**Background**

A consumer sports brand wants a table tennis ball launcher for players who train alone at home or in a club. The brand sells it, and a contract maker builds it, 10,000 a year. It stands on the table, its base flush with the middle of the end line. The player stands at the other end and sets it from a phone.

**Goals**

- Hold at least 140 balls of 40.0 to 40.6 mm (ITTF).
- Throw 30 to 80 balls a minute, at up to 15 m/s.
- Give 50 rev/s of topspin, backspin or sidespin at 10 m/s.
- Reach any spot on the far half of a 2,740 x 1,525 mm table.
- Show its state to a player 3 m away.
- Let the user clear a jam at the ball pick-up without tools.

**Constraints**

- At most 650 mm long, 300 wide and 460 high, however it is aimed.
- At most 4.5 kg empty.
- Supply: an outside adapter of 24 V and 72 W with a 5.5 x 2.1 mm plug. No other cable may show.
- Abuse: a hand presses down with 35 N on the rear edge of the ball container, or forces the aimed part up or down with 2.3 N m. Nothing may break.
- Returned balls will hit it.
- Indoor use with dust and lint. It may lie in a hot car at 60 °C or in a damp cellar, and must still aim freely.
- The maker is a general contract manufacturer. It has machining, sheet-metal and press work, plastics moulding, printing, casting, electronics assembly and final assembly, and the usual suppliers of catalogue parts, motors, rubber and springs.

**Design reasoning**

**What the brief comes down to**

- A 2.7 g ball at 15 m/s carries 0.5 x 0.0027 x 15² = 0.30 J. At 80 balls a minute that is 0.4 W, so the motors are sized by speed, not by the ball's energy.
- Spin of 50 rev/s on a 40 mm ball needs surfaces that differ by 2π x 50 x 0.04 = 12.6 m/s. At 10 m/s the two sides run at 16.3 and 3.7 m/s.
- 140 loose balls fill about 8 litres.

**Where the balls wait and how they climb**

1. *The hopper stands behind the head, and a feeder pushes the balls up.* A hopper over the head could feed by gravity. But even spread over 290 x 640 mm, 8 litres are 43 mm deep; with a floor that slopes to an outlet, on a head 415 mm high, that passes 460. The open hopper has its rim at 330 mm and holds 160 balls.

2. *A four-pocket rotor pushes a closed queue.* Each pocket adds one ball at the bottom, and one leaves at the top. 22.5 rpm gives 90 balls a minute; the gearmotor runs at 30 rpm and gives 0.7 N m. I estimate a peak need of 0.6 N m while it stirs the hopper, still to be tested. The rotor turns on a journal of the bowl, 36.4 mm across, so tilting loads stay off the gearmotor.

3. *The queue rises through the yaw axis and ends at the pitch axis.* Its length then hardly changes as the head aims. The duct is 43 mm inside, 2.4 more than the largest ball, with a 55 mm bend at its foot. Leaf springs in elbow and barrel hold the balls between strokes.

**Speed and spin from two wheels**

4. *Two wheels grip the ball, and the pair rolls about the shot line.* One wheel ties spin to speed. Three wheels need no roll axis, but three motors at 0.94 A and the feeder at 0.64 A draw 3.5 A, and the adapter gives 3 A. Two wheels with 90° of roll each way give spin in every direction.

5. *The wheels are 46 mm across, 38 mm apart, with silicone tyres of 40 Shore A.* 15 m/s needs 6,230 rpm; the motors are listed at 9,000, and I count on 8,000. The ball is gripped over 2 x √(43² - 42²) = 18 mm, so it needs 0.30 / 0.018 = 17 N. At an estimated peak squeeze of 13 N per tyre, that takes a friction coefficient near 0.95. This is tight. Each motor can slide in 1 mm as its tyre wears.

**Aiming without losing the queue**

6. *Yaw: a hollow turntable on two 6810 bearings.* Balls pass through a bore of 44 to 45 mm, and a wall of at least 2.5 mm fits inside the 50 mm rings. A hand that forces the head at its face with 2.3 N m presses with 2.3 / 0.078 = 29 N, 0.136 m from the yaw axis: 4.0 N m. The bearing centres are 7 mm apart, so each takes about 570 N; such a bearing stands several kilonewtons. A NEMA 11 stepper through 5:1 gives 0.27 N m. Neck and head, about 1.3 kg with a radius of gyration under 0.1 m, need at most 0.013 x 2.1 / 0.2 = 0.14 N m to reach 120°/s in 0.2 s.

7. *Yaw swings 25° each way.* There the neck's cup passes the hopper's front at 1.8 mm; at 30° it would touch. The corners beside the net need 35°, which means a hopper 5 mm further back, more teeth and a wider cable window in the turntable. At 25° they are missed, so all three must be changed, and with them the end stops, the home flag and the column's front lip, which the neck would rub at 35°. The harness needs more slack too: its run through the turntable, 48 mm high, then has to span 56 mm, against 52 at 25°.

8. *Pitch: 20° down to 30° up, through an 8:1 sector.* The head's weight asks about 0.17 N m, 0.02 of it for the muzzle. At 35% resting current the 51 mm stepper holds 0.12 x 8 x 0.9 x 0.35 = 0.30 N m. The 32 mm one would hold 0.18, too little margin. A worm would lock, and a forcing hand would then load its teeth. Here the stepper slips, and stops 26.5° either side of the middle take the hand: 2.3 / 0.030 = 77 N.

9. *Roll: 5:1, 0.27 N m against about 0.04.* The barrel turns in two plain collars, one in the cradle and one behind the face.

10. *Pitch and roll gears get 0.32 mm of backlash and roots 1.5 modules deep.* Their wheels are unfilled plastic on glass-filled carriers, so heat and damp close the mesh. I estimate that 0.18 mm remains, but for the nylon ring gear in damp this isn't shown: each 1% that it outgrows the cradle takes 0.4 x 2 x tan 20° = 0.29 mm. Its swelling must be worked out before release, and the gear made of acetal if the mesh closes. Reflective sensors give each axis its home.

**Shells that take hits and hide the wiring**

11. *The head is a ball in a slanted cup.* It keeps the same gap at every pitch. A loose shutter covers the duct's slot where it leaves the cup. The harness rises beside the duct, with a slack loop at each joint.

12. *A lit ring round the muzzle shows the state*, with 26 green and two amber lamps. A light beam behind the face counts shots.

**Making it at 10,000 a year**

- Shells, deck and feed bowl: moulded ABS, mostly 2.5 mm thick, split so that each half leaves its mould.
- Hopper and lens: moulded clear PC, for impact.
- Elbow, barrel, rotor, pinions, pitch sector and vane: moulded acetal, which slides well. Ring gear and wheel hubs: nylon.
- Yoke and cradle: PA6-GF30 for stiffness. Yaw housing and turntable: PBT-GF30, which takes up little water; their bearing seats are milled after moulding.
- Motor plate: stamped aluminium. Ball springs: stamped spring steel. Coupler: brass hexagon bar, sawn and reamed. Wiper: die-cut PET.
- Tyres: silicone moulded onto the hubs.
- Bought: three steppers, two RS-365 motors, the gearmotor, bearings, pins, screws, jack and switch. Three types of board are assembled by reflow.

**Putting it together**

1. Close the elbow and screw it into the base; add the yaw unit.
2. Fit yoke, pitch motor and cradle; screw on sector and vane.
3. Build barrel, gear and wheel pair, and slide them into the cradle.
4. Add face, lens and light board; close head, caps and neck.
5. Fit column and deck, then the feeder from below.
6. Hang the main board with its sockets downward, plug in every lead, and close the bottom plate.
7. Drop in rotor and hood, turn the hopper into its bayonet, and add the stirrer.

For service the hopper turns off by hand; stirrer, hood and rotor then lift out.

**Check against the brief**

- 140 balls: met, 160 of 40.0 mm, or by volume 160 x (40 / 40.6)³ = 153 of 40.6 mm.
- 30 to 80 a minute: the drive gives 90. I expect 1 to 3% of pockets to come up empty; to be tested with real balls.
- 15 m/s and 50 rev/s: the wheels run fast enough; the grip is to be tested, and if it falls short the wheels must sit closer than 38 mm.
- Whole far half: missed. The yaw axis stands 0.28 m inside the end line, so straight shots reach 1.09 x tan 25° = 0.51 m to each side at the net, where the table is 0.76 m. The full width is covered over the last 0.8 m.
- Size: met, 608 x 254 x 415 mm of 650 x 300 x 460 at the worst aim; about 613 x 270 x 415 with the wider yaw.
- Mass: met by estimate, 3.8 of 4.5 kg; to be weighed.
- 72 W: the DC motors' limits add up to 2.5 A of 3 A. Steppers, lamps and controller share the other 0.5 A; their draw must be added up, then tested with all axes moving.
- 35 N on the hopper: once moved back, its front lug takes 35 x 157 / 143 = 38 N, less than 5 MPa in bending. The whole load path is to be tested. About the rear feet the hand tips with 35 x 0.149 = 5.2 N m. I estimate that neck and head, 1.3 kg, lie 0.31 m ahead of those feet when aimed aside, and the other 2.5 kg 0.12 m: 9.81 x (1.3 x 0.31 + 2.5 x 0.12) = 6.9 N m hold it down. A harder push could drop it off the table's end onto someone, so the tipping force must be measured before release, and the buyer asked how much is enough.
- 2.3 N m on the head: to be tested at the stops, and with the hand on the muzzle's end, where 2.3 / 0.138 = 17 N bends the face's seat with 17 x 0.06 = 1.0 N m.
- Heat and damp, returned balls and visibility at 3 m: to be tested.
- Dust and lint: open. No joint is sealed, so the axes must be run in lint, and collars and gears shielded if they stiffen.
- Phone control: not shown; the controller's radio has yet to be chosen.
- Pick-up jam without tools: met, but the balls are scooped out first, and the head must face roughly forward so that the hopper can turn. A ball stuck higher in the duct needs the shells opened. Nothing yet stops the rotor when the hopper comes off: an interlock must be added.
- No cable but the supply: met, the harness runs inside the shells.

Trade-offs I accept: changing a launch motor means opening neck and head. Wheel speed is set by pulse width, without feedback. Roll has about half a degree of lost motion. The muzzle, moulded in one with the face, stands 60 mm out of it and makes the launcher longer. Without it a finger could reach the tyres, about 24 mm behind the face; 24 + 60 = 84 mm puts them beyond the 80 mm test finger of IEC 61032. The ball may brush the long bore, and the finger stops only 4 mm short; both are to be tested.

**Open points**

The model below still lacks these changes, which hold up its release:

- the wider yaw
- the interlock that stops the rotor when the hopper comes off

design.py (build123d, millimetres) builds the pieces and their assembly, and ends with product, the parts list, where each made piece names the folder of its shop programs. Its other words: bodies: what moves as one, the first standing still; joins: how the copies of a body hold; joints: a tree, each at 0 in the pose drawn; flexible: thin and springy; couples: gears, screws, belts and cables; cables: drawn only; order: each copy with the way it comes from, and how far; show: about six seconds of the product at work; slack: loose by nature, but captive; prop: only held or worked on; in_place: wound, tied or threaded where it sits; yearly: how many are made in a year; spec: the ratings, loads, sizes and flows of such a product; turn: leaves its place by turning; drives: what moves each axis; tools: tool points with their payload. Part 1 of 3:

FILE: design.py
"""Table tennis ball launcher: base with feeder and hopper, turning neck, nodding head, rolling pair of wheels."""

import functools
from bisect import bisect_left
from math import acos, asin, atan2, cos, degrees, hypot, pi, radians, sin, sqrt, tan

from build123d import *


# General
WALL = 2.5
DRAFT = 1.0
RIB_DRAFT = 0.6
BALL = 40  # ITTF ball, 40.0 to 40.6
BORE = 43  # ball duct
PIPE = BORE + 2 * WALL
BOSS, PILOT, CLEAR = 6.5, 2.3, 3.2  # for 2.9 thread-forming screws
SMALL_BOSS, SMALL_PILOT, SMALL_CLEAR = 5.2, 1.75, 2.4  # for 2.2 thread-forming screws
MOTOR_SCREW_CLEAR, WASHER_T = 2.8, 0.5  # for M2.5
SET_SCREW, SET_SCREW_L = 3, 4
WELL, WELL_BORE = 9.6, 6.2  # sunk screws
POST, POST_DRAFT, POST_WALL = 13, 1.4, 1.9  # hollow posts that hang from the base's roof
PCB = 1.6

# Base; rows are height, front, rear, half width, corner radius
SOLE, ARCH, TOP = 2, 11, 140
BASE = [(SOLE, -21, 282, 90, 27), (71, -19.9, 278.5, 88, 27), (TOP, -18.8, 275, 84, 27)]
BASE_ROOM = [(z, z / 64 - 18.5, 279.5 - z / 20, half, 24.5) for z, half in ((SOLE - 1, 87.5), (36, 86.8), (71, 85), (110, 82.4), (TOP + 1, 81.6))]
REBATE = 1  # the ledge that stands on the bottom plate
CROWN = [(-6, -75), (272, -82.5), (272, 82.5), (-6, 75)]  # flat of the top, inside its bevel
BEVEL = 0.75
SIDE_ARCH, END_ARCH = (52, 239), 62  # between the feet
BROW = [(26, 30), (64, 79), (85, 101), (101, 110), (124, 114), (180, 115), (275, 115)]  # upper edge of the side recess
BROW_FOOT = [(36, 28), (72, 70), (95, 90), (112, 98), (134, 103), (182, 106), (275, 110)]
RECESS_Y, RECESS_LEAN = 89.2, 3.8  # its floor at 36 above the table, and the floor's lean
THROAT_X, THROAT_Y, THROAT_Z = 56, 38, 98  # opening for the elbow
PLATE_POSTS, PLATE_POST_Z = [(x, s * y) for x, y in ((34, 61), (257, 44)) for s in (1, -1)], 16.5  # the rear pair leaves the deck's detent finger room to flex
FEET = [(x, s * 71) for x in (4, 257) for s in (1, -1)]
PAD_Z = 3
TONGUE_Y, TONGUE_Z, TONGUE_PEGS, TONGUE_PEG_D = 20, ARCH + WALL + 0.2, [(-10, y) for y in (13, -13)], 4  # the column's foot reaches into the base
JACK_Y, SWITCH_Y, PANEL_Z, JACK_THREAD = -18, 16, 30, 8
DECK_Z = 144
DECK = [(20, -73), (270, -80), (270, 80), (20, 73)]
DECK_SCREWS = [(x, s * y) for x, y in ((80, 65), (244, 66)) for s in (1, -1)]
BOARD_X, BOARD_Z, BOARD_L, BOARD_W = 90, 45, 130, 92  # it hangs across the base with its parts downward
BOARD_HOLES = [(60, 36), (-60, 36), (60, -34), (-60, -14)]
SOCKETS = {"yaw": (-44, 40), "pitch": (-24, 40), "roll": (-4, 40), "upper": (15, 40), "lower": (30, 40), "light": (46, 40), "roll home": (46, 31), "pitch home": (46, 23), "yaw home": (46, 15),
           "feed": (-44, -40), "encoder": (-30, -40), "switch": (-14, -40), "jack": (18, -40)}  # on the main board

# Column; rows are radius, height
SEAM, LIP, LIP_Y = 207, 217, 38
COLUMN_R = 72
COLUMN = [(62.8, 26), (65, 64), (66.5, 100), (67.4, 135), (69, 157), (71.3, 180), (COLUMN_R, 200), (COLUMN_R, 220)]
CHIN_R = 53
CREASE, CREASE_R = [(37, 71.3, 214), (35, 71, 185), (29, 69, 154)], 25  # a soft valley each side of the lip; rows are angle from the front, radius, height
SHIELD_X, SHIELD_LEAN = -23.3, 0.322
WAIST_X, WAIST_R, WAIST_Z, WAIST_RISE = -12, 67.5, 143, 0.54  # the rear shell is drawn in under a slant
COLUMN_JOIN_Y, COLUMN_JOIN_Z = 65.5, 182

# Neck and head
HEAD_X, HEAD_Z, HEAD_R = -58, 318.5, 96.8
PITCH, PITCH_MID, PITCH_SWING = 2, 5, 25  # as it stands, middle of its range, each way from there
YAW_SWING, ROLL_SWING = 25, 90
PITCH_STOP, ROLL_STOP = 26.5, 93  # each way from the middle
CUP_R = HEAD_R + 1
CUP_RIM = [(-42, -98), (21, -65), (76, 70)]  # arc in side view, from the head's centre
DOME_X, NECK_Z = 1.8, SEAM + 1
DOME = [(70, NECK_Z), (52, 252), (10, 290)]
BULGE, BULGE_R, BULGE_BLEND = (-37, 35, 219), 19, 10
NECK_SCREWS = [(-50, 213.5, 1), (57, 215, 1), (35, 257, 1), (-61.5, 216, -1)]  # x, z, the side that has the well; the first two clamp the turntable
NECK_LUG = 3
RING_R, FACE_R, FACE_X = 61.7, 54, 78
MUZZLE_L = 60  # it stands this far out of the face, so that no finger reaches the tyres
CAP_R, CAP_SEAT, CAP_EDGE, CAP_TOP, CAP_TIP, CAP_TURN = 31, 89.5, 93.5, 98.5, 38, 132
HOOK_X, HOOK_Y, HOOK_W, HOOK_T, HOOK_BARB = -4, 23.6, 6, 1.1, 0.5  # two on each cap, off centre so that it goes on one way
SLOT_Y, SLOT_ANGLES = 36, (-3, 95)  # opening for the duct
SHUTTER_R, SHUTTER_T, SHUTTER_X, SHUTTER_Y = 93.8, 1.6, 27, 41.5  # closes that opening where it comes out of the cup
SHUTTER_TURN, SHUTTER_TRAVEL, RAIL_Y = -PITCH, (-10, 19), 38.5  # its middle, ahead of the head's lowest point: as it hangs, and between its stops
SEAM_PEGS, SEAM_PEG_R, SEAM_PEG_D = (56, 115, 311), 92.2, 2.6  # hold the head's halves together at brow, crown and chin
LAMP_R, LAMPS, AMBER = 57.3, 26, (-12, 12)
LIGHT_X, LIGHT_IN, LIGHT_OUT = 70, 26.8, 59.6
LIGHT_TURN, LIGHT_SOCKET_R, RIBBON_CLIP_X = 15, 43, 46  # where the light board's cable leaves and is held
FACE_SCREWS = [(34 * cos(radians(a)), 34 * sin(radians(a))) for a in range(45, 360, 90)]

# Hopper
FEED_X = 184
RIM_Z, STEP_Z, SPIGOT_Z, SPIGOT_R = 330, 185, 129, 69.5
HOPPER_MOUTH = (DECK_Z + 2, FEED_X - SPIGOT_R, FEED_X + SPIGOT_R, SPIGOT_R, SPIGOT_R)
TUB = [(160, 94, 300, 93, 45), (STEP_Z, 79, 376, 107, 26), (RIM_Z + 1, 53, 404, 123, 28)]
BAND = [(295, 51, 408, 126.2, 32), (RIM_Z, 49, 409, 127, 32)]
BAND_Z, BAND_RISE = 305, 2.2
FIN_Y, FIN_END, CROSS_FINS, STUB, HEEL = 99, 351, (100, 258), (311, 346), (236, 247)
TAB_Y, TAB_Z, TAB_T = 30, 281, 1.2  # raised pad under the band's front
SEAT_Z, BAYONET_W, BAYONET_R, BAYONET_TURN = 133, 8, 72.2, 7.5  # two lugs turn in under the deck's collar
DETENT_TURN, DETENT_R, DETENT_ARC, FINGER_R, FINGER_T = 40, 70.7, 19, 71.1, 2.6  # two ribs then snap past fingers in it, 0.8 deep: 10 N at the rim undoes them
COLLAR_Z, COLLAR_TOP, STEM_TOP, STIRRER_TOP, TANG_Z, BLADE = 152, 184, 182, 309, 166, 4
STIRRER_TURN, BALLS, HEAP_X = -44, 160, 240

# Feeder
POCKETS, POCKET_R, BOWL_R = 4, 44, 66
FLOOR_Z = 65  # sets the length of the queue: between strokes its first ball waits half a ball short of the barrel's spring
BOWL_TOP, DUCT_Z, BEND_R = FLOOR_Z + BORE, FLOOR_Z + BORE / 2, 55
ARM_Z, ROTOR_TOP, JOURNAL_R, JOURNAL_H = FLOOR_Z + 18, FLOOR_Z + 40, 18.2, 35
PUSHER = [(20, 39), (29, 26), (41, 24.5), (54, 20.5), (63.5, 12.5)]  # an arm's front, by radius and angle: it pushes along the channel at the ball's middle
ARM_BACK, VANE_TURN = [(63.5, -12.5), (39, -6), (29, -12), (20, -25)], 50
DUCT_TURN = degrees(asin(POCKET_R / FEED_X))
MOUTH_X = -71  # the bowl's outlet, from the rotor's axis
ELBOW_END = sqrt(FEED_X**2 - POCKET_R**2) + MOUTH_X - 0.3
BOWL_SCREWS = [(x, s * 68) for x in (140, 228) for s in (1, -1)]
HOOD_KEYS, HOOD_KEY_W = (25, 200, 280), 8  # unevenly spaced, so that the hood goes in one way
HOOD_EDGE, HOOD_SLOPE, HOOD_TOP = 4, 18, SPIGOT_Z - 0.3
WIPER_AT, WIPER_TURN, WIPER_L, WIPER_TAIL, WIPER_W, WIPER_T = (-2, 47.5, BOWL_TOP + 6.5), -25, 37, 4, 12, 0.75
WIPER_SHAPE = [(-WIPER_TAIL, -WIPER_W / 2, 1), (WIPER_L, -WIPER_W / 2, 3), (WIPER_L, WIPER_W / 2, 3), (-WIPER_TAIL, WIPER_W / 2, 1)]
GEARMOTOR_HOLES, GEARBOX = [(x, y) for x in (-9, 24) for y in (9, -9)], (-15, 31, -16, 16)  # JGY-370: M3 on 18 x 33
GEARMOTOR_SHAFT, GEARMOTOR_FLAT = 6, 2.5
COUPLER_Z, COUPLER_AF, COUPLER_L, COUPLER_BORE, COUPLER_SCREWS = FLOOR_Z + 0.5, 14, 14, GEARMOTOR_SHAFT + 0.02, (4, 10)  # flush with the shaft's end
LUG_X, LUG_Y, LUG_Z = 80, 31, DUCT_Z + 9.5
EAR, EAR_D = PIPE / 2 + 3, 7.4
EAR_SPIGOT, EAR_SEAT, EAR_SLOT, EAR_SEAT_DEPTH, EAR_CLEAR = 5, 5.1, 5.7, 1, 3.4  # the screw holes are ISO 273 medium
ELBOW_EARS = [(100, DUCT_Z - EAR), (70, DUCT_Z + EAR), (BEND_R - (BEND_R + EAR) * sqrt(0.5), DUCT_Z + BEND_R - (BEND_R + EAR) * sqrt(0.5)), (EAR, 165), (-EAR, 165)]
ELBOW_REGISTER = (ELBOW_EARS[1], ELBOW_EARS[4])  # the ears with a spigot: in the round seat, in the slot
SPRING_Y, SPRING_T, SPRING_W, SPRING_X = 29, 0.3, 7, 58

# Steppers, gears and sensors
NEMA, NEMA_L, PITCH_NEMA_L, NEMA_PILOT, NEMA_SHAFT, NEMA_FLAT = 28.2, 32, 51, 22, 5, 2  # NEMA 11
NEMA_HOLES = [(x, y) for x in (11.5, -11.5) for y in (11.5, -11.5)]
SEAT, SHAFT_STEP, PINION_FACE = 3, 4, (10.5, 17)  # from the motor's face
MODULE, PINION_TEETH, WHEEL_TEETH, YAW_TEETH = 0.8, 20, 100, 19
THINNING, DEDENDUM = 0.08, 1.25  # off a tooth's thickness; in modules
WHEEL_THINNING, DEEP_DEDENDUM = 0.24, 1.5  # heat and damp swell the unfilled gears more than the glass-filled cradle and yoke
CENTRES = MODULE * (PINION_TEETH + WHEEL_TEETH) / 2
SECTOR_TEETH, SECTOR_SLICE, PITCH_MOTOR_TURN = 160, 27, 165
SECTOR_EDGE = 16.4  # the sector's free edge, level with its last tooth, takes the gate
PITCH_CENTRES = MODULE * (PINION_TEETH + SECTOR_TEETH) / 2
SENSOR_L, SENSOR_W, SENSOR_HOLE, SENSOR_SOCKET = 21, 11, -6.5, 7
SENSOR_PEG, SENSOR_PEG_D = 7.8, 1.5

# Yaw joint
BEARING_IN, BEARING_OUT, BEARING_W = 50, 65, 7  # 6810
HOUSING_BORE, SPINDLE = BEARING_OUT - 0.06, BEARING_IN + 0.06  # both are milled after moulding
PLATE_R, PLATE_Z, BEARINGS_Z, TABLE_Z = 66.5, 174, (179, 179 + BEARING_W), 196
TABLE_TOP, HUB_TOP, SPINDLE_END, ELBOW_TOP = TABLE_Z + SEAT, BEARINGS_Z[1] + BEARING_W, PLATE_Z + 2.8, PLATE_Z + 2.3
YAW_MOTOR_TURN, CABLE_TURN, CABLE_R = 120, 235, 48
LEGS = [(x, s * y) for x, y in ((6, 55), (26, 46)) for s in (1, -1)]
YOKE_LUG_Y, YOKE_LUG_Z = 34, 206
YOKE_SCREWS = [(x, s * YOKE_LUG_Y) for x in (17, -17) for s in (1, -1)]
YAW_SENSOR = (44, 0, 184)

# Pitch and roll joints, from the head's centre: x forward, y to the left
YOKE_R = -HEAD_X / (1 - sin(radians(PITCH_MID)))
YOKE_BEND_Z = HEAD_Z - YOKE_R * cos(radians(PITCH_MID))
YOKE_EARS = [(EAR, 216), (-EAR, 216), (EAR, 244), *((r * cos(radians(a)) - YOKE_R, YOKE_BEND_Z + r * sin(radians(a))) for r, a in ((YOKE_R + EAR, 35), (YOKE_R - EAR, 28)))]
YOKE_REGISTER = (YOKE_EARS[4], YOKE_EARS[0])  # the round seat is the one nearest the pivot pins
YOKE_MOUTH = -13
PIN, PIN_L, CHEEK_IN, CHEEK_OUT, ARM_IN, ARM_OUT, BUSH = 6, 16, 27.5, 34, 34.4, 38, 9
ARM_SCREW = (4.2, 11)
WING_X, COLLAR_X, WING_Y, WING_H = 7.5, 10.7, 60, 14.3
SHELL_SCREWS = [(10.8, 11), (10.8, -11)]
PITCH_SENSOR_R, PITCH_SENSOR_TURN, PITCH_SENSOR_Y = 42, 197, 33.3
ROLL_SENSOR_R, ROLL_SENSOR_TURN, ROLL_LUG_W, ROLL_LUG_R = 34, 50, 5, 46
BARREL, BARREL_REAR, BARREL_FRONT, GEAR_X, GEAR_W = 47, 1, 71, 11, 5.5
THROAT_BORE, THROAT_AT, MUZZLE_BORE = 41.4, 35, 43.6
WHEEL_X, WHEEL_Z, WHEEL_D, WHEEL_W, HUB_D = 44, 42, 46, 18, 34.4
WHEEL_TAKE_UP = 1  # each motor slides in this far as its tyre wears
GUARD_R, GUARD_T, GUARD_Y, GUARD_FRONT = WHEEL_D / 2 + 1.2, 1.6, 10.5, 63
PLATE_T, PLATE_W, PLATE_Y, CROWN_Y, CROWN_Z = 2, 30, 11, 27, 24
PLATE_SCREWS = [(x, z) for x in (9.5, -9.5) for z in (14, -14)]
LEAD_D, CLIP_Y, MAST_X, MAST_TOP = 2.4, (73, 76.5), 24.5, 60  # the launch motors' leads, their clip on the cradle and their mast on the barrel
TIE_W, TIE_T, HARNESS_TIE_Z, LEAD_TIE_Y = 2.5, 1, 251, 55
MOTOR_D, MOTOR_L, MOTOR_BOSS, MOTOR_SHAFT, MOTOR_HOLES = 27.7, 32.6, 8, 2.3, (8, -8)  # RS-365

X, Y, Z = Vector(1, 0, 0), Vector(0, 1, 0), Vector(0, 0, 1)
CUT, KEEP = Mode.SUBTRACT, Mode.INTERSECT
DUCT = Rot(0, 0, DUCT_TURN)
FEED = Pos(FEED_X, 0, 0) * DUCT
MOUTH = Pos(HEAD_X, 0, HEAD_Z) * Rot(0, 0, 180) * Rot(0, -PITCH_MID, 0)
HEAD = Pos(HEAD_X, 0, HEAD_Z) * Rot(0, 0, 180) * Rot(0, -PITCH, 0)
MAIN = Plane((BOARD_X, 0, BOARD_Z), x_dir=-Y, z_dir=-Z)


def polar(r, angle):
    return r * cos(radians(angle)), r * sin(radians(angle))


def level(z):
    return Plane.XY.offset(z)


def flank(y):
    """The plane at y on which a sketch's x and y are the product's x and z; its normal is -y."""
    return Plane.XZ.offset(-y)


def outline(points):
    """A flat face through the points; a third number rounds that corner."""
    face = Face(Wire.make_polygon([p[:2] for p in points]))
    for p in points:
        if len(p) > 2:
            face = face.fillet_2d(p[2], [min(face.vertices(), key=lambda v: hypot(v.X - p[0], v.Y - p[1]))])
    return face if face.normal_at().Z > 0 else -face


def prism(plane, shape, length, draft=0):
    """A face or list of points drawn out from the plane, forward or back; with draft it narrows as it goes."""
    face = plane * (shape if isinstance(shape, Face) else outline(shape))
    if not draft:
        return Solid.extrude(face, plane.z_dir * length)
    return Solid.extrude_taper(face if length > 0 else -face, plane.z_dir * length, draft)


def oblong(x0, x1, y0, y1, r=0):
    return [(x, y, r) if r else (x, y) for x, y in ((x0, y0), (x1, y0), (x1, y1), (x0, y1))]


def hexagon(across):
    """With a flat on +x."""
    return [polar(across / sqrt(3), a) for a in range(30, 360, 60)]


def rod(at, way, d, length, draft=0):
    """A round post or hole; with draft it narrows as it goes."""
    plane = Plane(at, z_dir=way)
    return Solid.make_cone(d / 2, d / 2 - length * tan(radians(draft)), length, plane) if draft else Solid.make_cylinder(d / 2, length, plane)


def long_pilot(at, way, depth):
    """A pilot hole that goes on past the screw to core out a tall boss."""
    return rod(at, way, PILOT + 0.1, depth, RIB_DRAFT)


def turned(points, plane=Plane.XY, angle=360):
    """A profile of (radius, height) turned about the plane's normal."""
    return plane * Solid.revolve(Plane.XZ * outline(points), angle, Axis.Z)


def arc_band(r0, r1, start, end):
    """A piece of a ring, as a face."""
    arcs = [Edge.make_three_point_arc(*(polar(r, a) for a in (start, (start + end) / 2, end))) for r in (r0, r1)]
    return Face(Wire([*arcs, *(Edge.make_line(polar(r0, a), polar(r1, a)) for a in (start, end))]))


def bar(start, end, width):
    """A strip from one point to another, as a face."""
    across = Vector(start[1] - end[1], end[0] - start[0]).normalized() * width / 2
    return outline([tuple(Vector(p) + across * s)[:2] for p, s in ((start, 1), (start, -1), (end, -1), (end, 1))])


def upward(face):
    return face if face.normal_at().Z > 0 else -face


def section(z, front, rear, half, r):
    """A level rounded rectangle of eight edges; r = half on a square gives a circle that lofts to the others."""
    x, a, b, edges = (front + rear) / 2, (rear - front) / 2 - r, half - r, []
    for k, (i, j) in enumerate(((1, 1), (-1, 1), (-1, -1), (1, -1))):
        centre, gap = Vector(x + i * a, j * b, z), 0 if b else 18
        spot = lambda angle, c=centre: c + Vector(*polar(r, 90 * k + angle))
        edges.append(Edge.make_three_point_arc(spot(gap), spot(45), spot(90 - gap)))
        onward = spot(90, Vector(x - j * a, i * b, z))
        edges.append(Edge.make_line(spot(90), onward) if b else Edge.make_three_point_arc(spot(90 - gap), spot(90), spot(90 + gap)))
    return Wire(edges)


def tub(rows, ruled=False):
    return Solid.make_loft([section(*row) for row in rows], ruled)


def inset(rows, by, up=0):
    return [(z + up, front + by, rear - by, half - by, r - by) for z, front, rear, half, r in rows]


def toothed(module, teeth, count, thinning, dedendum):
    """Involute teeth of 20 degrees, the middle one on +x: a whole wheel, or a slice with count teeth."""
    pitch = module * teeth / 2
    base, root, tip = pitch * cos(radians(20)), pitch - dedendum * module, pitch + module
    involute = lambda r: tan(acos(base / r)) - acos(base / r)
    half = lambda r: degrees((pi * module / 2 - thinning) / (2 * pitch) + involute(pitch) - involute(max(r, base)))
    low, step, edges = max(root, base), 360 / teeth, []
    middles = [(k - (count - 1) // 2) * step for k in range(count)]
    for a in middles:
        for s in (-1, 1):
            edges.append(Edge.make_three_point_arc(*(polar(r, a + s * half(r)) for r in (low, (low + tip) / 2, tip))))
            if root < base:
                edges.append(Edge.make_line(polar(root, a + s * half(base)), polar(base, a + s * half(base))))
        edges.append(Edge.make_line(polar(tip, a - half(tip)), polar(tip, a + half(tip))))
        if count == teeth or a != middles[-1]:
            edges.append(Edge.make_line(polar(root, a + half(low)), polar(root, a + step - half(low))))
    if count < teeth:
        edges += [Edge.make_line((0, 0), polar(root, a)) for a in (middles[0] - half(low), middles[-1] + half(low))]
    return upward(Face(Wire.combine(edges)[0]))


def flatted(d, flat, z, length):
    """A shaft or bore along z with a flat on +x."""
    return rod((0, 0, z), Z, d, length) - prism(level(z), oblong(flat, d, -d, d), length)


def wall_x(rows, column, z):
    """Where a tub's front (1) or rear (2) wall stands at height z."""
    return rows[0][column] + (rows[-1][column] - rows[0][column]) * (z - rows[0][0]) / (rows[-1][0] - rows[0][0])


def pipe(start, centre, radius, angle, run, inner, outer, side):
    """Half of a duct in the plane y = 0: upright from z = start to the bend about centre, through the bend, and on for run."""
    up = 1 if centre[1] > start else -1
    ring = arc_band(inner / 2, outer / 2, 0, side * 180) if inner else Face(Wire([Edge.make_three_point_arc(*(polar(outer / 2, a) for a in (0, side * 90, 180))), Edge.make_line((-outer / 2, 0), (outer / 2, 0))]))
    axis = Axis((centre[0], 0, centre[1]), (0, up if centre[0] > 0 else -up, 0))
    knee = level(centre[1]) * ring
    parts = [Solid.revolve(knee, angle, axis)]
    if run:
        parts.append(Solid.extrude(knee.rotate(axis, angle), (Z * up).rotate(Axis((0, 0, 0), axis.direction), angle) * run))
    return Solid.extrude(level(start) * ring, Z * (centre[1] - start)).fuse(*parts)


def ears(spots, register, side, tapped):
    """Screw ears on a duct half's parting face: with pilot holes and a sunk seat, or with clear holes.
    Two spigots set the halves to each other: one in a round seat, the other in a slot that points at it."""
    height = 8 if tapped else WALL
    solids = [rod((x, 0, z), Y * side, EAR_D, height, DRAFT) for x, z in spots]
    fixed, sliding = (Vector(x, 0, z) for x, z in register)
    if tapped:
        with BuildSketch() as slot:
            SlotOverall(EAR_SLOT, EAR_SEAT)
        seats = [rod((x, 0, z), Y * side, EAR_SEAT, EAR_SEAT_DEPTH) for x, z in spots if (x, z) != register[1]]
        seats.append(prism(Plane(sliding, x_dir=fixed - sliding, z_dir=Y * side), slot.face(), EAR_SEAT_DEPTH))
        return solids, [rod((x, 0, z), Y * side, PILOT, height) for x, z in spots] + seats
    return solids + [rod(at, Y * -side, EAR_SPIGOT, 0.8) for at in (fixed, sliding)], [rod((x, -side, z), Y * side, EAR_CLEAR, 6) for x, z in spots]


# Outer bodies


def roof(drop):
    """The bevel round the base's top; it fades toward the rear."""
    depth = 200
    top = outline([(x, y, 26 if x > 0 else 18) for x, y in CROWN]).outer_wire()
    rims = [level(TOP - drop - h) * top.offset_2d(h * BEVEL - drop / 2 + 0.01) for h in (depth, 0)]
    return Solid.make_loft(rims, True)


@functools.cache
def base_body():
    return tub([*BASE[:2], (TOP + 1, *BASE[2][1:])]) & roof(0)


@functools.cache
def base_room(out=0):
    return tub(inset(BASE_ROOM, -out), True) & roof(WALL - out)


def arches():
    """The gaps between the feet."""
    side = [(SIDE_ARCH[0] - 1, SOLE - 1), (SIDE_ARCH[1] + 1, SOLE - 1), (SIDE_ARCH[1] - 8, ARCH, 6), (SIDE_ARCH[0] + 8, ARCH, 6)]
    end = [(-END_ARCH - 1, SOLE - 1), (END_ARCH + 1, SOLE - 1), (END_ARCH - 6, ARCH, 6), (-END_ARCH + 6, ARCH, 6)]
    return [prism(flank(140), side, 280), prism(Plane.YZ.offset(-70), end, 390)]


def recess(side):
    """The swept recess in the base's side."""
    rims = []
    for curve, out in ((BROW, 3.4), (BROW_FOOT, 0)):
        spots = [Vector(x, side * (RECESS_Y + out - (z - 36) * tan(radians(RECESS_LEAN))), z) for x, z in (*curve, (curve[-1][0], curve[0][1]))]
        rims.append(Wire([Edge.make_spline(spots[:-1], parameters=[0, 58, 88, 106, 129, 180, 275]), Edge.make_line(*spots[-2:]), Edge.make_line(spots[-1], spots[0])]))
    return Solid.make_loft([rims[0].moved(Pos(0, side * 10, 0.5)), *rims], True)


def jack_holes(depth):
    """Panel holes: 8 for the 5.5 x 2.1 jack, 19 x 12.7 for the rocker switch."""
    face = Plane.YZ.offset(wall_x(BASE_ROOM, 2, PANEL_Z) - 1.5)
    return [rod((face.origin.X, JACK_Y, PANEL_Z), X, 8.3, depth), prism(face, oblong(SWITCH_Y - 9.55, SWITCH_Y + 9.55, PANEL_Z - 6.45, PANEL_Z + 6.45), depth)]


def throat():
    return prism(level(TOP + 1), oblong(-40, THROAT_X, -THROAT_Y, THROAT_Y, 12), THROAT_Z - TOP - 1, DRAFT)


def tongue_notch():
    return prism(level(SOLE), oblong(-30, -10, -TONGUE_Y - 0.8, TONGUE_Y + 0.8), TONGUE_Z + 2.4 - SOLE, DRAFT)


@functools.cache
def column_round(by):
    with BuildPart() as body:
        with BuildSketch(Plane.XZ):
            with BuildLine():
                spots = [(r - by, z) for r, z in COLUMN]
                Spline(*spots[:-1], tangents=[(0.07, 1), (0, 1)])
                Polyline(*spots[-2:], (0, spots[-1][1]), (0, ARCH + by), (CHIN_R - by * 0.5, ARCH + by), spots[0])
            make_face()
        revolve(axis=Axis.Z)
    return body.part.rotate(Axis.Z, 90)


def column_front_body(by=0):
    """The front half of the column, flattened by the slanted shield."""
    shield = [(SHIELD_X + by * 1.05 - (z - ARCH) * SHIELD_LEAN, z) for z in (0, 230)]
    return column_round(by) & prism(flank(90), [*shield, (bool(by), 230), (bool(by), 0)], 180)


def column_rear_body(by=0):
    past, slant = bool(by), WAIST_Z + by * 1.14
    upper = column_round(by) & prism(flank(90), [(-past, slant - past * WAIST_RISE), (80, slant + 80 * WAIST_RISE), (80, SEAM + past), (-past, SEAM + past)], 180)
    lower = rod((WAIST_X, 0, TOP - past), Z, 2 * (WAIST_R - by), 45) & prism(flank(90), oblong(-past, 80, 100, SEAM), 180)
    return upper + lower


def dome(by):
    with BuildPart() as body:
        with BuildSketch(Plane.XZ):
            with BuildLine():
                arc = ThreePointArc(*((r - by * c, z - by * s) for (r, z), (c, s) in zip(DOME, ((1.02, 0), (0.83, 0.56), (0.47, 0.88)))))
                foot = [(DOME[0][0] - by, NECK_Z - 1), (0, NECK_Z - 1)] if by else [(0, NECK_Z)]
                Polyline(arc @ 0, *foot, (0, (arc @ 1).Y), arc @ 1)
            make_face()
        revolve(axis=Axis.Z)
    return body.part.moved(Pos(DOME_X, 0, 0))


def globe(r, at=(0, 0, 0)):
    """A ball with its poles on y and its seam upward."""
    return Solid.make_sphere(r, Plane(at, x_dir=Z, z_dir=Y), angle1=-90)


def cup_keep(side, past=0):
    """What lies under the cup's slanted rim."""
    spots = [(HEAD_X + x - past * 0.7, HEAD_Z + z + past * 0.7) for x, z in CUP_RIM]
    corners = [spots[2], (100, spots[2][1]), (100, 190), (spots[0][0], 190), spots[0]]
    rim = Wire([Edge.make_three_point_arc(*spots), *(Edge.make_line(a, b) for a, b in zip(corners, corners[1:]))])
    return prism(flank(0), upward(Face(rim)), -side * 105, RIB_DRAFT)


def bulge(side, by):
    return globe(BULGE_R - by, (BULGE[0], side * BULGE[1], BULGE[2])) & prism(level(NECK_Z - bool(by)), oblong(-90, 0, -90, 90), 50)


def hopper_body(by):
    tip = inset([(SPIGOT_Z - 1.5 * by, *HOPPER_MOUTH[1:])], 0.3)
    return tub(inset([*tip, HOPPER_MOUTH, *TUB], by, by * 0.85), True)


def band_body(by):
    slant = Plane((BAND[0][1], 0, BAND_Z + by), x_dir=Y, z_dir=(-sin(radians(BAND_RISE)), 0, cos(radians(BAND_RISE))))
    return tub(inset(BAND, by, by), True) & prism(slant, oblong(-200, 200, -500, 500), 80)


def head_openings(side):
    """The face's opening with the groove for the lens, and the slot for the duct."""
    bore, x = RING_R + 0.2, LIGHT_X
    front = turned([(0, x - 4), (bore, x - 4), (bore, x - 0.9), (bore + 1.4, x - 0.7), (bore + 1.4, x + 0.9), (bore, x + 1.1), (bore, 110), (0, 110)], Plane((0, 0, 0), x_dir=Y * -side, z_dir=X))
    start, end = (270 - a for a in SLOT_ANGLES)
    slot = prism(flank(-side * 4), [polar(60, start), polar(115, start), polar(165, (start + end) / 2), polar(115, end), polar(60, end)], -side * (SLOT_Y + 4), DRAFT)
    return front - prism(Plane.YZ.offset(x - 1.5), oblong(side * bore, side * 70, -2, 2), 3), slot


# Base, column and hopper


def post(x, y, low):
    """A hollow post from the base's roof down to a screw boss, and what is cored out of it."""
    floor, at = low + 8, Vector(x, y, 0)
    outside = [rod(at + Z * floor, Z, POST, TOP - 1 - floor, -POST_DRAFT), rod(at + Z * low, Z, BOSS, 8, -DRAFT)]
    return outside, [rod(at + Z * (floor + 2), Z, POST - 2 * POST_WALL, TOP - floor, -POST_DRAFT), rod(at + Z * low, Z, PILOT, 8.5)]


def make_base_shell():
    with BuildPart() as base:
        add(base_body())
        add([base_room(), tub(inset(BASE_ROOM[:2], -REBATE), True) & prism(level(0), oblong(-30, 290, -99, 99), ARCH + WALL)], mode=CUT)
        add([*arches(), recess(1), recess(-1), tongue_notch()], mode=CUT)
        under = TOP - WALL
        bosses = [(p, BOWL_TOP) for p in BOWL_SCREWS] + [(tuple((DUCT * Pos(LUG_X, s * LUG_Y)).position)[:2], LUG_Z) for s in (1, -1)]
        for (x, y), low in bosses:
            add(rod((x, y, low), Z, BOSS + 0.5, under + 1 - low, -DRAFT))
            add([rod((x, y, low), Z, PILOT, 8.5), rod((x, y, low + 10), Z, 4, TOP - low, -DRAFT)], mode=CUT)
        for x, y in DECK_SCREWS:
            add(rod((x, y, TOP - 10), Z, BOSS, 9, -DRAFT))
            add(rod((x, y, TOP), -Z, PILOT, 8.5), mode=CUT)
        for at in (*((x, y, PLATE_POST_Z) for x, y in PLATE_POSTS), *(MAIN.from_local_coords(hole) for hole in BOARD_HOLES)):
            outside, inside = post(*at)
            add(outside)
            add(inside, mode=CUT)
        add([throat(), rod((FEED_X, 0, under - 1), Z, 2 * (FINGER_R + FINGER_T + 1.5), 5), *(rod((x, y, under - 1), Z, CLEAR, 5) for x, y in LEGS)], mode=CUT)
        add(jack_holes(8), mode=CUT)
    return base.part


def hopper_seat():
    """The deck's bore for the hopper's spigot, and the two notches through which its lugs go in."""
    notch = prism(level(DECK_Z), oblong(60, BAYONET_R + 1, -BAYONET_W / 2 - 0.4, BAYONET_W / 2 + 0.4), SEAT_Z - DECK_Z - 0.5, -DRAFT)
    return [rod((FEED_X, 0, DECK_Z), -Z, 2 * SPIGOT_R + 0.5, DECK_Z - SPIGOT_Z, -RIB_DRAFT), *(Pos(FEED_X, 0) * Rot(0, 0, end - BAYONET_TURN) * notch for end in (0, 180))]


def make_deck():
    with BuildPart() as deck:
        for by, mode in ((0, Mode.ADD), (WALL, CUT)):
            with BuildSketch(level(TOP)):
                add(outline([(x, y, 3.5 if x < FEED_X else 25) for x, y in DECK]))
                with Locations((WAIST_X, 0)):
                    Circle(WAIST_R + 0.3, mode=CUT)
                if by:
                    offset(amount=-by)
            extrude(amount=DECK_Z - TOP - by, taper=3, mode=mode)
        add(rod((FEED_X, 0, DECK_Z - 1), -Z, 2 * SPIGOT_R + 6.4, DECK_Z - 1 - SEAT_Z, DRAFT))  # collar
        stop = prism(level(SEAT_Z), arc_band(SPIGOT_R + 0.5, BAYONET_R + 0.2, 3.5, 9), -2.2)
        add([Pos(FEED_X, 0) * Rot(0, 0, end) * stop for end in (0, 180)])  # the balls' drag holds the hopper's lugs against these
        add([rod((x, y, TOP), Z, 8.5, DECK_Z - TOP - 1) for x, y in DECK_SCREWS])
        add(hopper_seat(), mode=CUT)
        window = prism(level(DECK_Z), upward(arc_band(SPIGOT_R - 1, FINGER_R + FINGER_T + 1.3, -DETENT_ARC, 3.6)), SEAT_Z - DECK_Z - 1, -RIB_DRAFT)
        finger = Rot(0, 0, -DETENT_ARC - 4) * turned([(FINGER_R, DECK_Z), (FINGER_R + FINGER_T, DECK_Z), (FINGER_R + FINGER_T - 0.12, SEAT_Z), (FINGER_R + 0.12, SEAT_Z)], angle=DETENT_ARC + 4)
        nose = [(FINGER_R + 1, 0), (FINGER_R, 0), (SPIGOT_R + 0.3, -1.3), (SPIGOT_R + 0.3, -1.9), (FINGER_R, -4.2), (FINGER_R + 1, -4.2)]  # 30 degrees in, 45 out
        for end in (0, 180):  # the detent's fingers
            place = Pos(FEED_X, 0) * Rot(0, 0, DETENT_TURN + end)
            add(place * window, mode=CUT)
            add([place * finger, place * prism(level(DECK_Z), nose, SEAT_Z - DECK_Z, RIB_DRAFT)])
        for x, y in DECK_SCREWS:
            add([rod((x, y, TOP), Z, CLEAR, 5), rod((x, y, DECK_Z), -Z, WELL_BORE, 2.4)], mode=CUT)
    return deck.part


def make_bottom_plate():  # a plain cover
    top, out = ARCH + WALL, REBATE - 0.3
    front, rear, half = wall_x(BASE_ROOM, 1, top) - out, wall_x(BASE_ROOM, 2, top) + out, 87.2 + out
    with BuildPart() as plate:
        add(prism(level(ARCH), oblong(front, rear, -half, half, BASE_ROOM[0][4] + out), WALL))
        for x, y in FEET:
            add(prism(level(ARCH), oblong(x - 16, x + 16, y - 11.5, y + 11.5, 10), PAD_Z - ARCH, 3))
            add(prism(level(top), oblong(x - 13.6, x + 13.6, y - 9.1, y + 9.1, 7.6), PAD_Z + WALL - top, 3), mode=CUT)
        ribs = [oblong(10, 240, y - 0.8, y + 0.8) for y in (-50, 50)] + [oblong(x - 0.8, x + 0.8, -50, 50) for x in (20, 150, 196, 232)]
        add([prism(level(top), rib, 4, DRAFT) for rib in ribs])
        seat = PLATE_POST_Z
        for x, y in PLATE_POSTS:  # a cup finds each post's end
            add(turned([(0, top), (5.6, top), (5.4, seat + 1.5), (BOSS / 2 + 0.9, seat + 1.5), (BOSS / 2 + 0.15, seat), (0, seat)], Plane((x, y, 0))))
            add(turned([(0, ARCH), (3.5, ARCH), (3.3, seat - 2), (CLEAR / 2, seat - 2), (CLEAR / 2, seat), (0, seat)], Plane((x, y, 0))), mode=CUT)
        r = TONGUE_PEG_D / 2
        add([turned([(0, top), (r, top), (r, top + 2.6), (r - 0.9, top + 4), (0, top + 4)], Plane((x, y, 0))) for x, y in TONGUE_PEGS])
        with BuildSketch(level(ARCH)):  # vents under the drivers
            with Locations((BOARD_X, 0)), GridLocations(9, 34, 10, 2):
                SlotOverall(24, 3, rotation=90)
        extrude(amount=WALL, mode=CUT)
    return plate.part


def lip_keep():
    """The column ends at the seam; at the front it rises in a lip."""
    with BuildSketch() as keep:
        with BuildLine():
            Spline((-LIP_Y, SEAM), (0, LIP), (LIP_Y, SEAM), tangents=[(1, 0.3), (1, -0.3)])
            Polyline((LIP_Y, SEAM), (90, SEAM), (90, 0), (-90, 0), (-90, SEAM), (-LIP_Y, SEAM))
        make_face()
    return prism(Plane.YZ.offset(2), upward(keep.face()), -90)


def column_rib(start, end):
    """The rib with which a column half closes on the yaw housing's rim."""
    return prism(Plane.YZ.offset(start), oblong(-80, 80, PLATE_Z, PLATE_Z + 1.5 + abs(start) / 48), end - start, RIB_DRAFT) - rod((0, 0, PLATE_Z - 1), Z, 2 * PLATE_R, 6)


def tongue_holes(past=0):
    return [rod((x, y, TONGUE_Z + 3), -Z, TONGUE_PEG_D + 0.2, 4 + past) for x, y in TONGUE_PEGS]


def make_column_front():
    with BuildPart() as column:
        add(column_front_body())
        add(column_front_body(WALL), mode=CUT)
        for s in (1, -1):
            add(Solid.make_loft([Wire.make_circle(CREASE_R, Plane((*polar(r + CREASE_R, 180 + s * angle), z), x_dir=-X)) for angle, r, z in CREASE]), mode=CUT)
        with BuildPart(mode=Mode.PRIVATE) as inside:
            for s in (1, -1):
                add(prism(Plane.YZ, [(s * y, COLUMN_JOIN_Z + z, 2.9) for y, z in oblong(COLUMN_JOIN_Y - 3.2, 80, -3.2, 3.2)], -30, -RIB_DRAFT))
                add(prism(Plane.YZ.offset(-40), oblong(s * 61, s * 75, TABLE_TOP + 0.3, TABLE_TOP + 2.8), 40, RIB_DRAFT))  # keeps the turntable down
            add(prism(Plane.YZ.offset(-72), oblong(-45, 45, PLATE_Z - 2.2, PLATE_Z + 0.1), 16, RIB_DRAFT))  # ledge under the yaw housing
            add(column_rib(-72, 0))
            add(column_front_body(WALL / 2), mode=KEEP)
        add(inside.part)
        add(lip_keep(), mode=KEEP)
        add(base_body(), mode=CUT)
        add(prism(Plane.YZ.offset(SHIELD_X), oblong(-TONGUE_Y, TONGUE_Y, TONGUE_Z, TONGUE_Z + 2.1), 19, RIB_DRAFT))  # the bottom plate's pegs hold it
        add(tongue_holes(), mode=CUT)
        for s in (1, -1):
            at = (0, s * COLUMN_JOIN_Y, COLUMN_JOIN_Z)
            add([long_pilot(at, -X, 14), rod(at, -X, 5.1, 1)], mode=CUT)
    return column.part


def make_column_rear():
    with BuildPart() as column:
        add(column_rear_body())
        add(column_rear_body(WALL), mode=CUT)
        add(column_rib(72, 0) & column_rear_body(WALL / 2) & prism(level(PLATE_Z - 1), oblong(0, 75, -80, 80), 6))
        for s in (1, -1):
            at = Vector(0, s * COLUMN_JOIN_Y, COLUMN_JOIN_Z)
            add([rod(at, X, WELL - 0.4, 45, -RIB_DRAFT) & column_rear_body(WALL / 2), rod(at, -X, 5, 0.8)])
            add([rod(at + X * WALL, X, WELL_BORE, 45, -RIB_DRAFT), rod(at - X, X, CLEAR, 5)], mode=CUT)
    return column.part


def make_hopper():
    with BuildPart() as hopper:
        add([hopper_body(0), band_body(0)])
        low, high = (Vector(wall_x(TUB[1:], 1, z), 0, z) for z in (TAB_Z, BAND_Z + 2))
        tall = (high - low).length
        add(prism(Plane(low, x_dir=Y, z_dir=Y.cross(high - low)).offset(1), [(-TAB_Y, 0), (TAB_Y, 0), (TAB_Y + 1, tall), (-TAB_Y - 1, tall)], -1 - TAB_T))
        for s in (1, -1):  # fins that stiffen the stepped floor
            fin = prism(level(STEP_Z), oblong(CROSS_FINS[0] - 1, FIN_END + 12, s * FIN_Y - 1.4, s * FIN_Y + 1.4), DECK_Z - 7 - STEP_Z, RIB_DRAFT)
            edge = [(80, DECK_Z), (HEEL[0] - 2, DECK_Z), (HEEL[0], DECK_Z - 5), (HEEL[1], DECK_Z - 5), (HEEL[1] + 6, DECK_Z + 3),
                    (STUB[0], DECK_Z + 3), (STUB[0] + 0.5, DECK_Z - 5), (STUB[1] - 0.5, DECK_Z - 5), (STUB[1], DECK_Z + 3), (FIN_END, DECK_Z + 3), (FIN_END + 9, STEP_Z), (80, STEP_Z)]
            add(fin & prism(flank(120), edge, 240))
        add([prism(level(STEP_Z), oblong(x - 1.3, x + 1.3, -FIN_Y, FIN_Y), DECK_Z - STEP_Z, RIB_DRAFT) for x in CROSS_FINS])
        for s in (1, -1):  # a lug under the deck's collar and a pad on the deck
            lug = oblong(FEED_X + s * (SPIGOT_R - 2), FEED_X + s * BAYONET_R, -BAYONET_W / 2, BAYONET_W / 2)
            add([prism(level(SEAT_Z - 0.3), lug, SPIGOT_Z - SEAT_Z + 0.3, DRAFT), prism(level(DECK_Z), lug, 5, -DRAFT)])
        rib = [(SPIGOT_R - 1, -2.5), (DETENT_R, -0.3), (DETENT_R, 0.3), (SPIGOT_R - 1, 4.1)]
        add([Pos(FEED_X, 0) * Rot(0, 0, DETENT_TURN + end) * prism(level(DECK_Z + 6), rib, SPIGOT_Z - DECK_Z - 6, RIB_DRAFT) for end in (0, 180)])  # of the detent
        add([hopper_body(WALL), band_body(WALL), prism(level(RIM_Z), oblong(0, 450, -150, 150), 9)], mode=CUT)
    return hopper.part


def make_stirrer():
    half = [(9.9, TANG_Z), (10.2, COLLAR_TOP), (20, COLLAR_TOP, 3), (21, 240), (18, STIRRER_TOP, 4), (8, STIRRER_TOP, 4), (6, 240), (6, COLLAR_TOP + 14, 5)]
    with BuildPart() as stirrer:
        with BuildSketch():
            add(outline(half + [(-p[0], *p[1:]) for p in half[::-1]]))
        extrude(amount=BLADE / 2, both=True)
    return stirrer.part


def make_stirrer_hub():
    with BuildPart() as hub:
        add(turned([(10.9, COLLAR_Z), (12.4, COLLAR_Z), (13.6, COLLAR_TOP, 0.8), (0, COLLAR_TOP), (0, STEM_TOP), (10.55, STEM_TOP)]))
        add(prism(level(STEM_TOP), oblong(-10.4, 10.4, -BLADE / 2 - 0.15, BLADE / 2 + 0.15), 3), mode=CUT)
    return hub.part


# Feeder


def bowl_body(by):
    """The round bowl with its outlet channel on a tangent."""
    low = FLOOR_Z - by
    channel = oblong(MOUTH_X - 5, 0, POCKET_R - BORE / 2 - 0.4 - by, POCKET_R + BORE / 2 + 0.4 + by)
    return [rod((0, 0, BOWL_TOP), -Z, 2 * (BOWL_R + 0.3 + by), BOWL_TOP - low, RIB_DRAFT), prism(level(BOWL_TOP), channel, low - BOWL_TOP, RIB_DRAFT)]


def bowl_lugs():
    return [tuple((FEED.inverse() * Pos(x, y)).position)[:2] for x, y in BOWL_SCREWS]


def hood_keys(play=0):
    key = oblong(BOWL_R + 0.4 - 9 * play, BOWL_R + 2.5 + 9 * play, -HOOD_KEY_W / 2 - play, HOOD_KEY_W / 2 + play)
    return [Rot(0, 0, angle) * prism(level(BOWL_TOP), key, 4 + play, 3) for angle in HOOD_KEYS]

def make_feed_bowl():
    under, (x0, x1, y0, y1) = FLOOR_Z - WALL, GEARBOX
    with BuildPart() as bowl:
        add(bowl_body(WALL))
        add(prism(level(FLOOR_Z - 5), oblong(MOUTH_X - 9, MOUTH_X, 15, 80), 60), mode=CUT)
        with BuildSketch(level(BOWL_TOP)):
            for x, y in bowl_lugs():
                add(Rot(0, 0, degrees(atan2(y, x))) * outline([(60, -6), (hypot(x, y) + 5, -5, 4), (hypot(x, y) + 5, 5, 4), (60, 6)]))
        extrude(amount=-WALL)
        add(bowl_body(0), mode=CUT)
        add(hood_keys())
        finger = POCKET_R - BORE / 2 - 0.2  # strips each ball from the rotor into the channel
        add(prism(level(FLOOR_Z), oblong(-63.5, -12, finger - WALL, finger), ARM_Z - 1.5 - FLOOR_Z, RIB_DRAFT))
        r, top = JOURNAL_R, FLOOR_Z + JOURNAL_H
        add(turned([(r - 2.3, FLOOR_Z), (r, FLOOR_Z), (r - 0.35, top - 0.8), (r - 0.8, top), (r - 1.95, top)]))  # the rotor runs on this
        add(prism(level(under), oblong(x0 - 1.7, x1 - 6, y0 - 1.7, y1 + 1.7), -2.5) - prism(level(under), oblong(x0 - 0.1, x1, y0 - 0.1, y1 + 0.1), -2.5, -3))  # locates the gearbox
        add([rod((x, y, BOWL_TOP), -Z, CLEAR, 4) for x, y in bowl_lugs()], mode=CUT)
        add([rod((x, y, under), Z, 3.4, WALL) for x, y in GEARMOTOR_HOLES] + [rod((0, 0, under), Z, COUPLER_AF + 3.2, WALL)], mode=CUT)
    return bowl.part


def make_feed_rotor():
    low, top, socket, bore = FLOOR_Z + 1.5, ROTOR_TOP, FLOOR_Z + 3, JOURNAL_R + 0.15
    front, back = ([polar(*p) for p in points] for points in (PUSHER, ARM_BACK))
    tip = (PUSHER[-1][0], 0)
    arm = Wire([*(Edge.make_three_point_arc(*points) for points in (front[:3], front[2:], (front[-1], tip, back[0]), back[1:])), Edge.make_line(*back[:2]), Edge.make_line(back[-1], front[0])])
    outside, inside = (Solid.make_loft([level(z) * arm.offset_2d(-wall - by, Kind.INTERSECTION) for z, by in ((ARM_Z, 0.01), (top - wall, 0.35))], True) for wall in (0, 2.2))
    with BuildPart() as rotor:
        add(turned([(0, low), (20.9, low), (21.3, ARM_Z), (21, top), (11.2, top + 8), (10.4, STEM_TOP), (0, STEM_TOP)]))
        with PolarLocations(0, POCKETS):  # hollow arms as high as the balls, so that no second ball is driven by them
            add(outside)
            add(inside - rod((0, 0, ARM_Z), Z, 43.4, top - ARM_Z, -RIB_DRAFT), mode=CUT)
        vane = [(20.4, top - 1), (19.6, DECK_Z - 3, 3), (10, DECK_Z)]  # two vanes break bridges in the hopper's throat
        blade = prism(level(top - 1), oblong(-1.6, 1.6, -25, 25), DECK_Z - top + 1, RIB_DRAFT)
        add(Rot(0, 0, VANE_TURN) * (prism(Plane.YZ.offset(-2), vane + [(-p[0], *p[1:]) for p in vane[::-1]], 4) & blade))
        add(turned([(0, low), (bore + 0.6, low), (bore, low + 0.8), (bore - 0.38, top - 1), (11.3, top + 4.5), (0, top + 4.5)]), mode=CUT)
        add(rod((0, 0, top + 7), Z, 14.8, STEM_TOP - top - 7, -DRAFT), mode=CUT)
        add(rod((0, 0, socket), Z, COUPLER_AF + 5.6, top + 5 - socket, -RIB_DRAFT))
        end = COUPLER_Z + COUPLER_L
        add([prism(level(socket), hexagon(COUPLER_AF + 0.8), end - socket, RIB_DRAFT), rod((0, 0, end), Z, COUPLER_AF - 0.4, top + 4.5 - end, RIB_DRAFT)], mode=CUT)
        slot = [(BLADE / 2 + 0.1, TANG_Z - 0.5), (BLADE / 2 + 0.27, STEM_TOP)]
        add(prism(Plane.YZ.offset(-15), slot + [(-y, z) for y, z in slot[::-1]], 30), mode=CUT)
    return rotor.part


def make_coupler():  # takes the torque off the gearmotor's 6 mm D shaft
    bore = COUPLER_BORE / 2
    with BuildPart() as coupler:
        add(prism(level(0), hexagon(COUPLER_AF), COUPLER_L))
        add(turned([(0, 0), (bore + 0.3, 0), (bore, 0.3), (bore, COUPLER_L), (0, COUPLER_L)]), mode=CUT)
        add([rod((0, 0, z), X, SET_SCREW, COUPLER_AF) for z in COUPLER_SCREWS], mode=CUT)
    return coupler.part


WIPER = Plane(WIPER_AT, x_dir=(*polar(1, WIPER_TURN), 0), z_dir=Z)


def hood_body(by):
    """The quarter over the outlet; its top falls toward the rotor's axis, so that no ball stays on it."""
    low = BOWL_TOP - bool(by)
    slope = Plane((*polar(BOWL_R, 135), HOOD_TOP - 0.7 - by), z_dir=(*polar(-sin(radians(HOOD_SLOPE)), 135), cos(radians(HOOD_SLOPE))))
    ring = turned([(22.5 + by, low), (BOWL_R + 1 - by / 3, low), (BOWL_R + 0.8 - by / 2, HOOD_TOP), (22.9 + by, HOOD_TOP)])
    return (ring & prism(level(low), oblong(-90, HOOD_EDGE - by, by, 90), 30, DRAFT)) - prism(slope, oblong(-150, 150, -150, 150), 60)


def make_outlet_hood():  # the hopper's spigot keeps it down; with the hopper off, it and the rotor lift out by hand
    r, half = BOWL_R + 0.4, WIPER_W / 2 + 0.1
    with BuildPart() as hood:
        add(hood_body(0))
        add(hood_body(2.1), mode=CUT)
        add(turned([(r, BOWL_TOP), (r + WALL, BOWL_TOP), (r + WALL - 0.25, HOOD_TOP), (r + 0.25, HOOD_TOP)]))
        add(turned([(POCKET_R - 0.7, BOWL_TOP), (POCKET_R + 0.7, BOWL_TOP), (POCKET_R + 1, HOOD_TOP), (POCKET_R - 1, HOOD_TOP)]) & hood_body(1))  # keeps the balls down
        add([prism(WIPER.offset(-2), oblong(-6, 12, -half - 1.8, half + 1.8), 12, -DRAFT) & hood_body(1), rod((*WIPER_AT[:2], BOWL_TOP), Z, SMALL_BOSS + 0.4, 5, -DRAFT)])
        add([prism(WIPER, oblong(-WIPER_TAIL - 0.2, 16, -half, half), 12, -DRAFT), rod(WIPER_AT, -Z, SMALL_PILOT, 7), *hood_keys(0.15)], mode=CUT)
    return hood.part


def make_wiper():  # reaches out from the hood's edge and flexes: a ball that drops late is pressed down or lifted, not pinched
    with BuildPart() as wiper:
        with BuildSketch():
            add(outline(WIPER_SHAPE))
            Circle(SMALL_CLEAR / 2, mode=CUT)
        extrude(amount=WIPER_T)
    return wiper.part


def elbow_pipe(inner, outer, side, past=0):
    return pipe(ELBOW_TOP + past, (BEND_R, DUCT_Z + BEND_R), BEND_R, 90, ELBOW_END - BEND_R + past, inner, outer, side)


def spring_seat(plane):
    """A ball spring's boss and the pad that preloads it; its pilot hole and the window through which it reaches. x is the way the spring points."""
    solids = [rod(plane.origin, -plane.z_dir, SMALL_BOSS + 0.6, 6.8, -DRAFT), prism(plane.offset(0.2), oblong(11, 13, -3, 3), -6.1, -DRAFT)]
    return solids, [rod(plane.origin, -plane.z_dir, SMALL_PILOT, 6.7), prism(plane.offset(-1.5), oblong(14.5, 38, -4.5, 4.5, 1.5), -9, DRAFT)]


ELBOW_SPRING = Plane((SPRING_X, -SPRING_Y, DUCT_Z), x_dir=X, z_dir=-Y)
BARREL_SPRING = Plane((SPRING_X, -SPRING_Y, 0), x_dir=-X, z_dir=-Y)


def elbow_half(side):
    end = ELBOW_TOP
    with BuildPart() as elbow:
        add(elbow_pipe(BORE, PIPE, side))
        add(turned([(BORE / 2 + 1, end - 2.6), (BEARING_OUT / 2 - 0.2, end - 2), (BEARING_OUT / 2 - 0.2, end - 0.5), (BORE / 2 + 1, end)], Plane((0, 0, 0), x_dir=X * side), 180))  # pilot in the yaw housing
        solids, holes = ears(ELBOW_EARS, ELBOW_REGISTER, side, side > 0)
        add(solids)
        add(prism(flank(side * 20), oblong(LUG_X - 6, LUG_X + 6, LUG_Z - 2.9, LUG_Z + 0.1), -side * 16, RIB_DRAFT))
        roof = [(ELBOW_END - 5, 0), (ELBOW_END + 17, 0), (ELBOW_END + 10, side * 10), (ELBOW_END - 4.5, side * 10)]  # covers the bowl's channel
        add(prism(level(BOWL_TOP - 1), roof, 5) & prism(flank(0), oblong(0, 150, BOWL_TOP, BOWL_TOP + WALL - 0.1), -side * 11, RIB_DRAFT))
        add([*holes, elbow_pipe(0, BORE, side, 1)], mode=CUT)
        add(prism(level(LUG_Z - 4), oblong(LUG_X - 1.6, LUG_X + 1.6, side * (LUG_Y - 1.6), side * 45, 1.5), 5), mode=CUT)
        if side < 0:
            seat, holes = spring_seat(ELBOW_SPRING)
            add(seat)
            add(holes, mode=CUT)
    return elbow.part


def make_elbow_left():
    return elbow_half(-1)


def make_elbow_right():
    return elbow_half(1)


SPRING_FLATS, SPRING_BENDS, SPRING_R, SPRING_TAIL = (14, 17, 9), (-45, 85), 1.5, 4


def make_ball_spring():  # holds a ball back until the next one pushes it over
    with BuildPart() as spring:
        with BuildLine(Plane.XZ) as path:
            line = Line((-SPRING_TAIL, SPRING_T / 2), (SPRING_FLATS[0], SPRING_T / 2))
            for angle, length in zip(SPRING_BENDS, SPRING_FLATS[1:]):
                at, way = Plane.XY.to_local_coords(line @ 1), line % 1
                line = JernArc(at, way, SPRING_R + SPRING_T / 2, angle)
                line = Line(line @ 1, line @ 1 + (line % 1) * length)
        with BuildSketch(Plane((-SPRING_TAIL, 0, SPRING_T / 2), x_dir=Y, z_dir=X)):
            Rectangle(SPRING_W, SPRING_T)
        sweep(path=path.wire())
        add(rod((0, 0, 0), Z, SMALL_CLEAR, SPRING_T), mode=CUT)
    return spring.part


# Yaw joint


def stepper_holes(plane, depth=SEAT):
    """NEMA 11 face: a 22 pilot and four M2.5 on a 23 square."""
    return [plane * rod((x, y, 0), Z, MOTOR_SCREW_CLEAR, depth) for x, y in NEMA_HOLES] + [plane * rod((0, 0, 0), Z, NEMA_PILOT + 0.1, depth)]


def sensor_boss(plane, height):
    """The posts under a sensor board, one for its screw and one with a peg under its socket; and the screw's pilot hole."""
    at, peg = (plane.from_local_coords((x, 0, 0)) for x in (SENSOR_HOLE, SENSOR_PEG))
    posts = [rod(at, -plane.z_dir, SMALL_BOSS, height, -DRAFT), rod(peg, -plane.z_dir, 3.2, height, -DRAFT), rod(peg, plane.z_dir, SENSOR_PEG_D, PCB - 0.3)]
    return posts, rod(at, -plane.z_dir, SMALL_PILOT, max(height - 1, 6))


YAW_MOTOR = Plane((*polar(CENTRES, YAW_MOTOR_TURN), PLATE_Z), x_dir=(*polar(1, YAW_MOTOR_TURN + 90), 0), z_dir=Z)
ROLL_MOTOR = Plane((0, 0, CENTRES), x_dir=Y, z_dir=X)
PITCH_MOTOR = Plane(Location(flank(PINION_FACE[0] - ARM_OUT)) * Rot(0, 0, PITCH_MOTOR_TURN) * Pos(PITCH_CENTRES, 0) * Rot(0, 0, 90))
YAW_EYE = Plane(YAW_SENSOR, x_dir=-Y, z_dir=Z)
PITCH_EYE = Plane(Location(flank(PITCH_SENSOR_Y)) * Rot(0, 0, PITCH_SENSOR_TURN) * Pos(PITCH_SENSOR_R, 0) * Rot(180, 0, 0))  # its socket lies outside the vane's sweep
ROLL_EYE = Plane((SEAT + 2.6, *polar(ROLL_SENSOR_R, ROLL_SENSOR_TURN)), x_dir=(0, *polar(1, ROLL_SENSOR_TURN - 90)), z_dir=X)


def cable_way(half):
    """A window for the harness, with a gap to the rim through which the plugged cables are laid in."""
    return [upward(arc_band(CABLE_R - 6, CABLE_R + 6, CABLE_TURN - half, CABLE_TURN + half)), bar(polar(CABLE_R, CABLE_TURN), polar(PLATE_R + 1, CABLE_TURN), 3.2)]


def make_yaw_housing():
    seat, top = HOUSING_BORE / 2, HUB_TOP
    with BuildPart() as housing:
        with BuildSketch(level(PLATE_Z)):
            Circle(PLATE_R)
            with Locations((50.5, 0)):
                Rectangle(30, 140, align=(Align.MIN, Align.CENTER), mode=CUT)
            add(cable_way(12), mode=CUT)
        extrude(amount=SEAT)
        add(rod((0, 0, PLATE_Z), Z, BEARING_OUT + 5.4, top - PLATE_Z, RIB_DRAFT))
        for angle, half in ((YAW_MOTOR_TURN - 64.5, 2), (YAW_MOTOR_TURN + 64.5, 2), (270, 1.1), (325, 1.1)):  # ribs; the first two stop the sector
            add(Rot(0, 0, angle) * prism(level(PLATE_Z + SEAT), oblong(34, 40.5, -half, half), 12, RIB_DRAFT))
        add([rod((x, y, TOP), Z, 7, PLATE_Z - TOP, -DRAFT) for x, y in LEGS])
        boss, pilot = sensor_boss(YAW_EYE, YAW_SENSOR[2] - PLATE_Z - SEAT)
        add(boss)
        shoulder = [(seat + 0.03, PLATE_Z + SEAT), (seat - 1.5, PLATE_Z + SEAT), (seat - 1.5, BEARINGS_Z[0]), (seat, BEARINGS_Z[0])]
        add(turned([(0, PLATE_Z), (seat + 0.4, PLATE_Z), (seat + 0.07, PLATE_Z + 0.6), *shoulder, (seat, top - 0.6), (seat + 0.4, top), (0, top)]), mode=CUT)  # the elbow's pilot; one seat for both 6810 outer rings
        add([pilot, *stepper_holes(YAW_MOTOR)], mode=CUT)
        for x, y in LEGS:
            add([rod((x, y, TOP), Z, PILOT, 10), rod((x, y, PLATE_Z + SEAT), -Z, 4.6, PLATE_Z + SEAT - TOP - 9, DRAFT)], mode=CUT)
    return housing.part
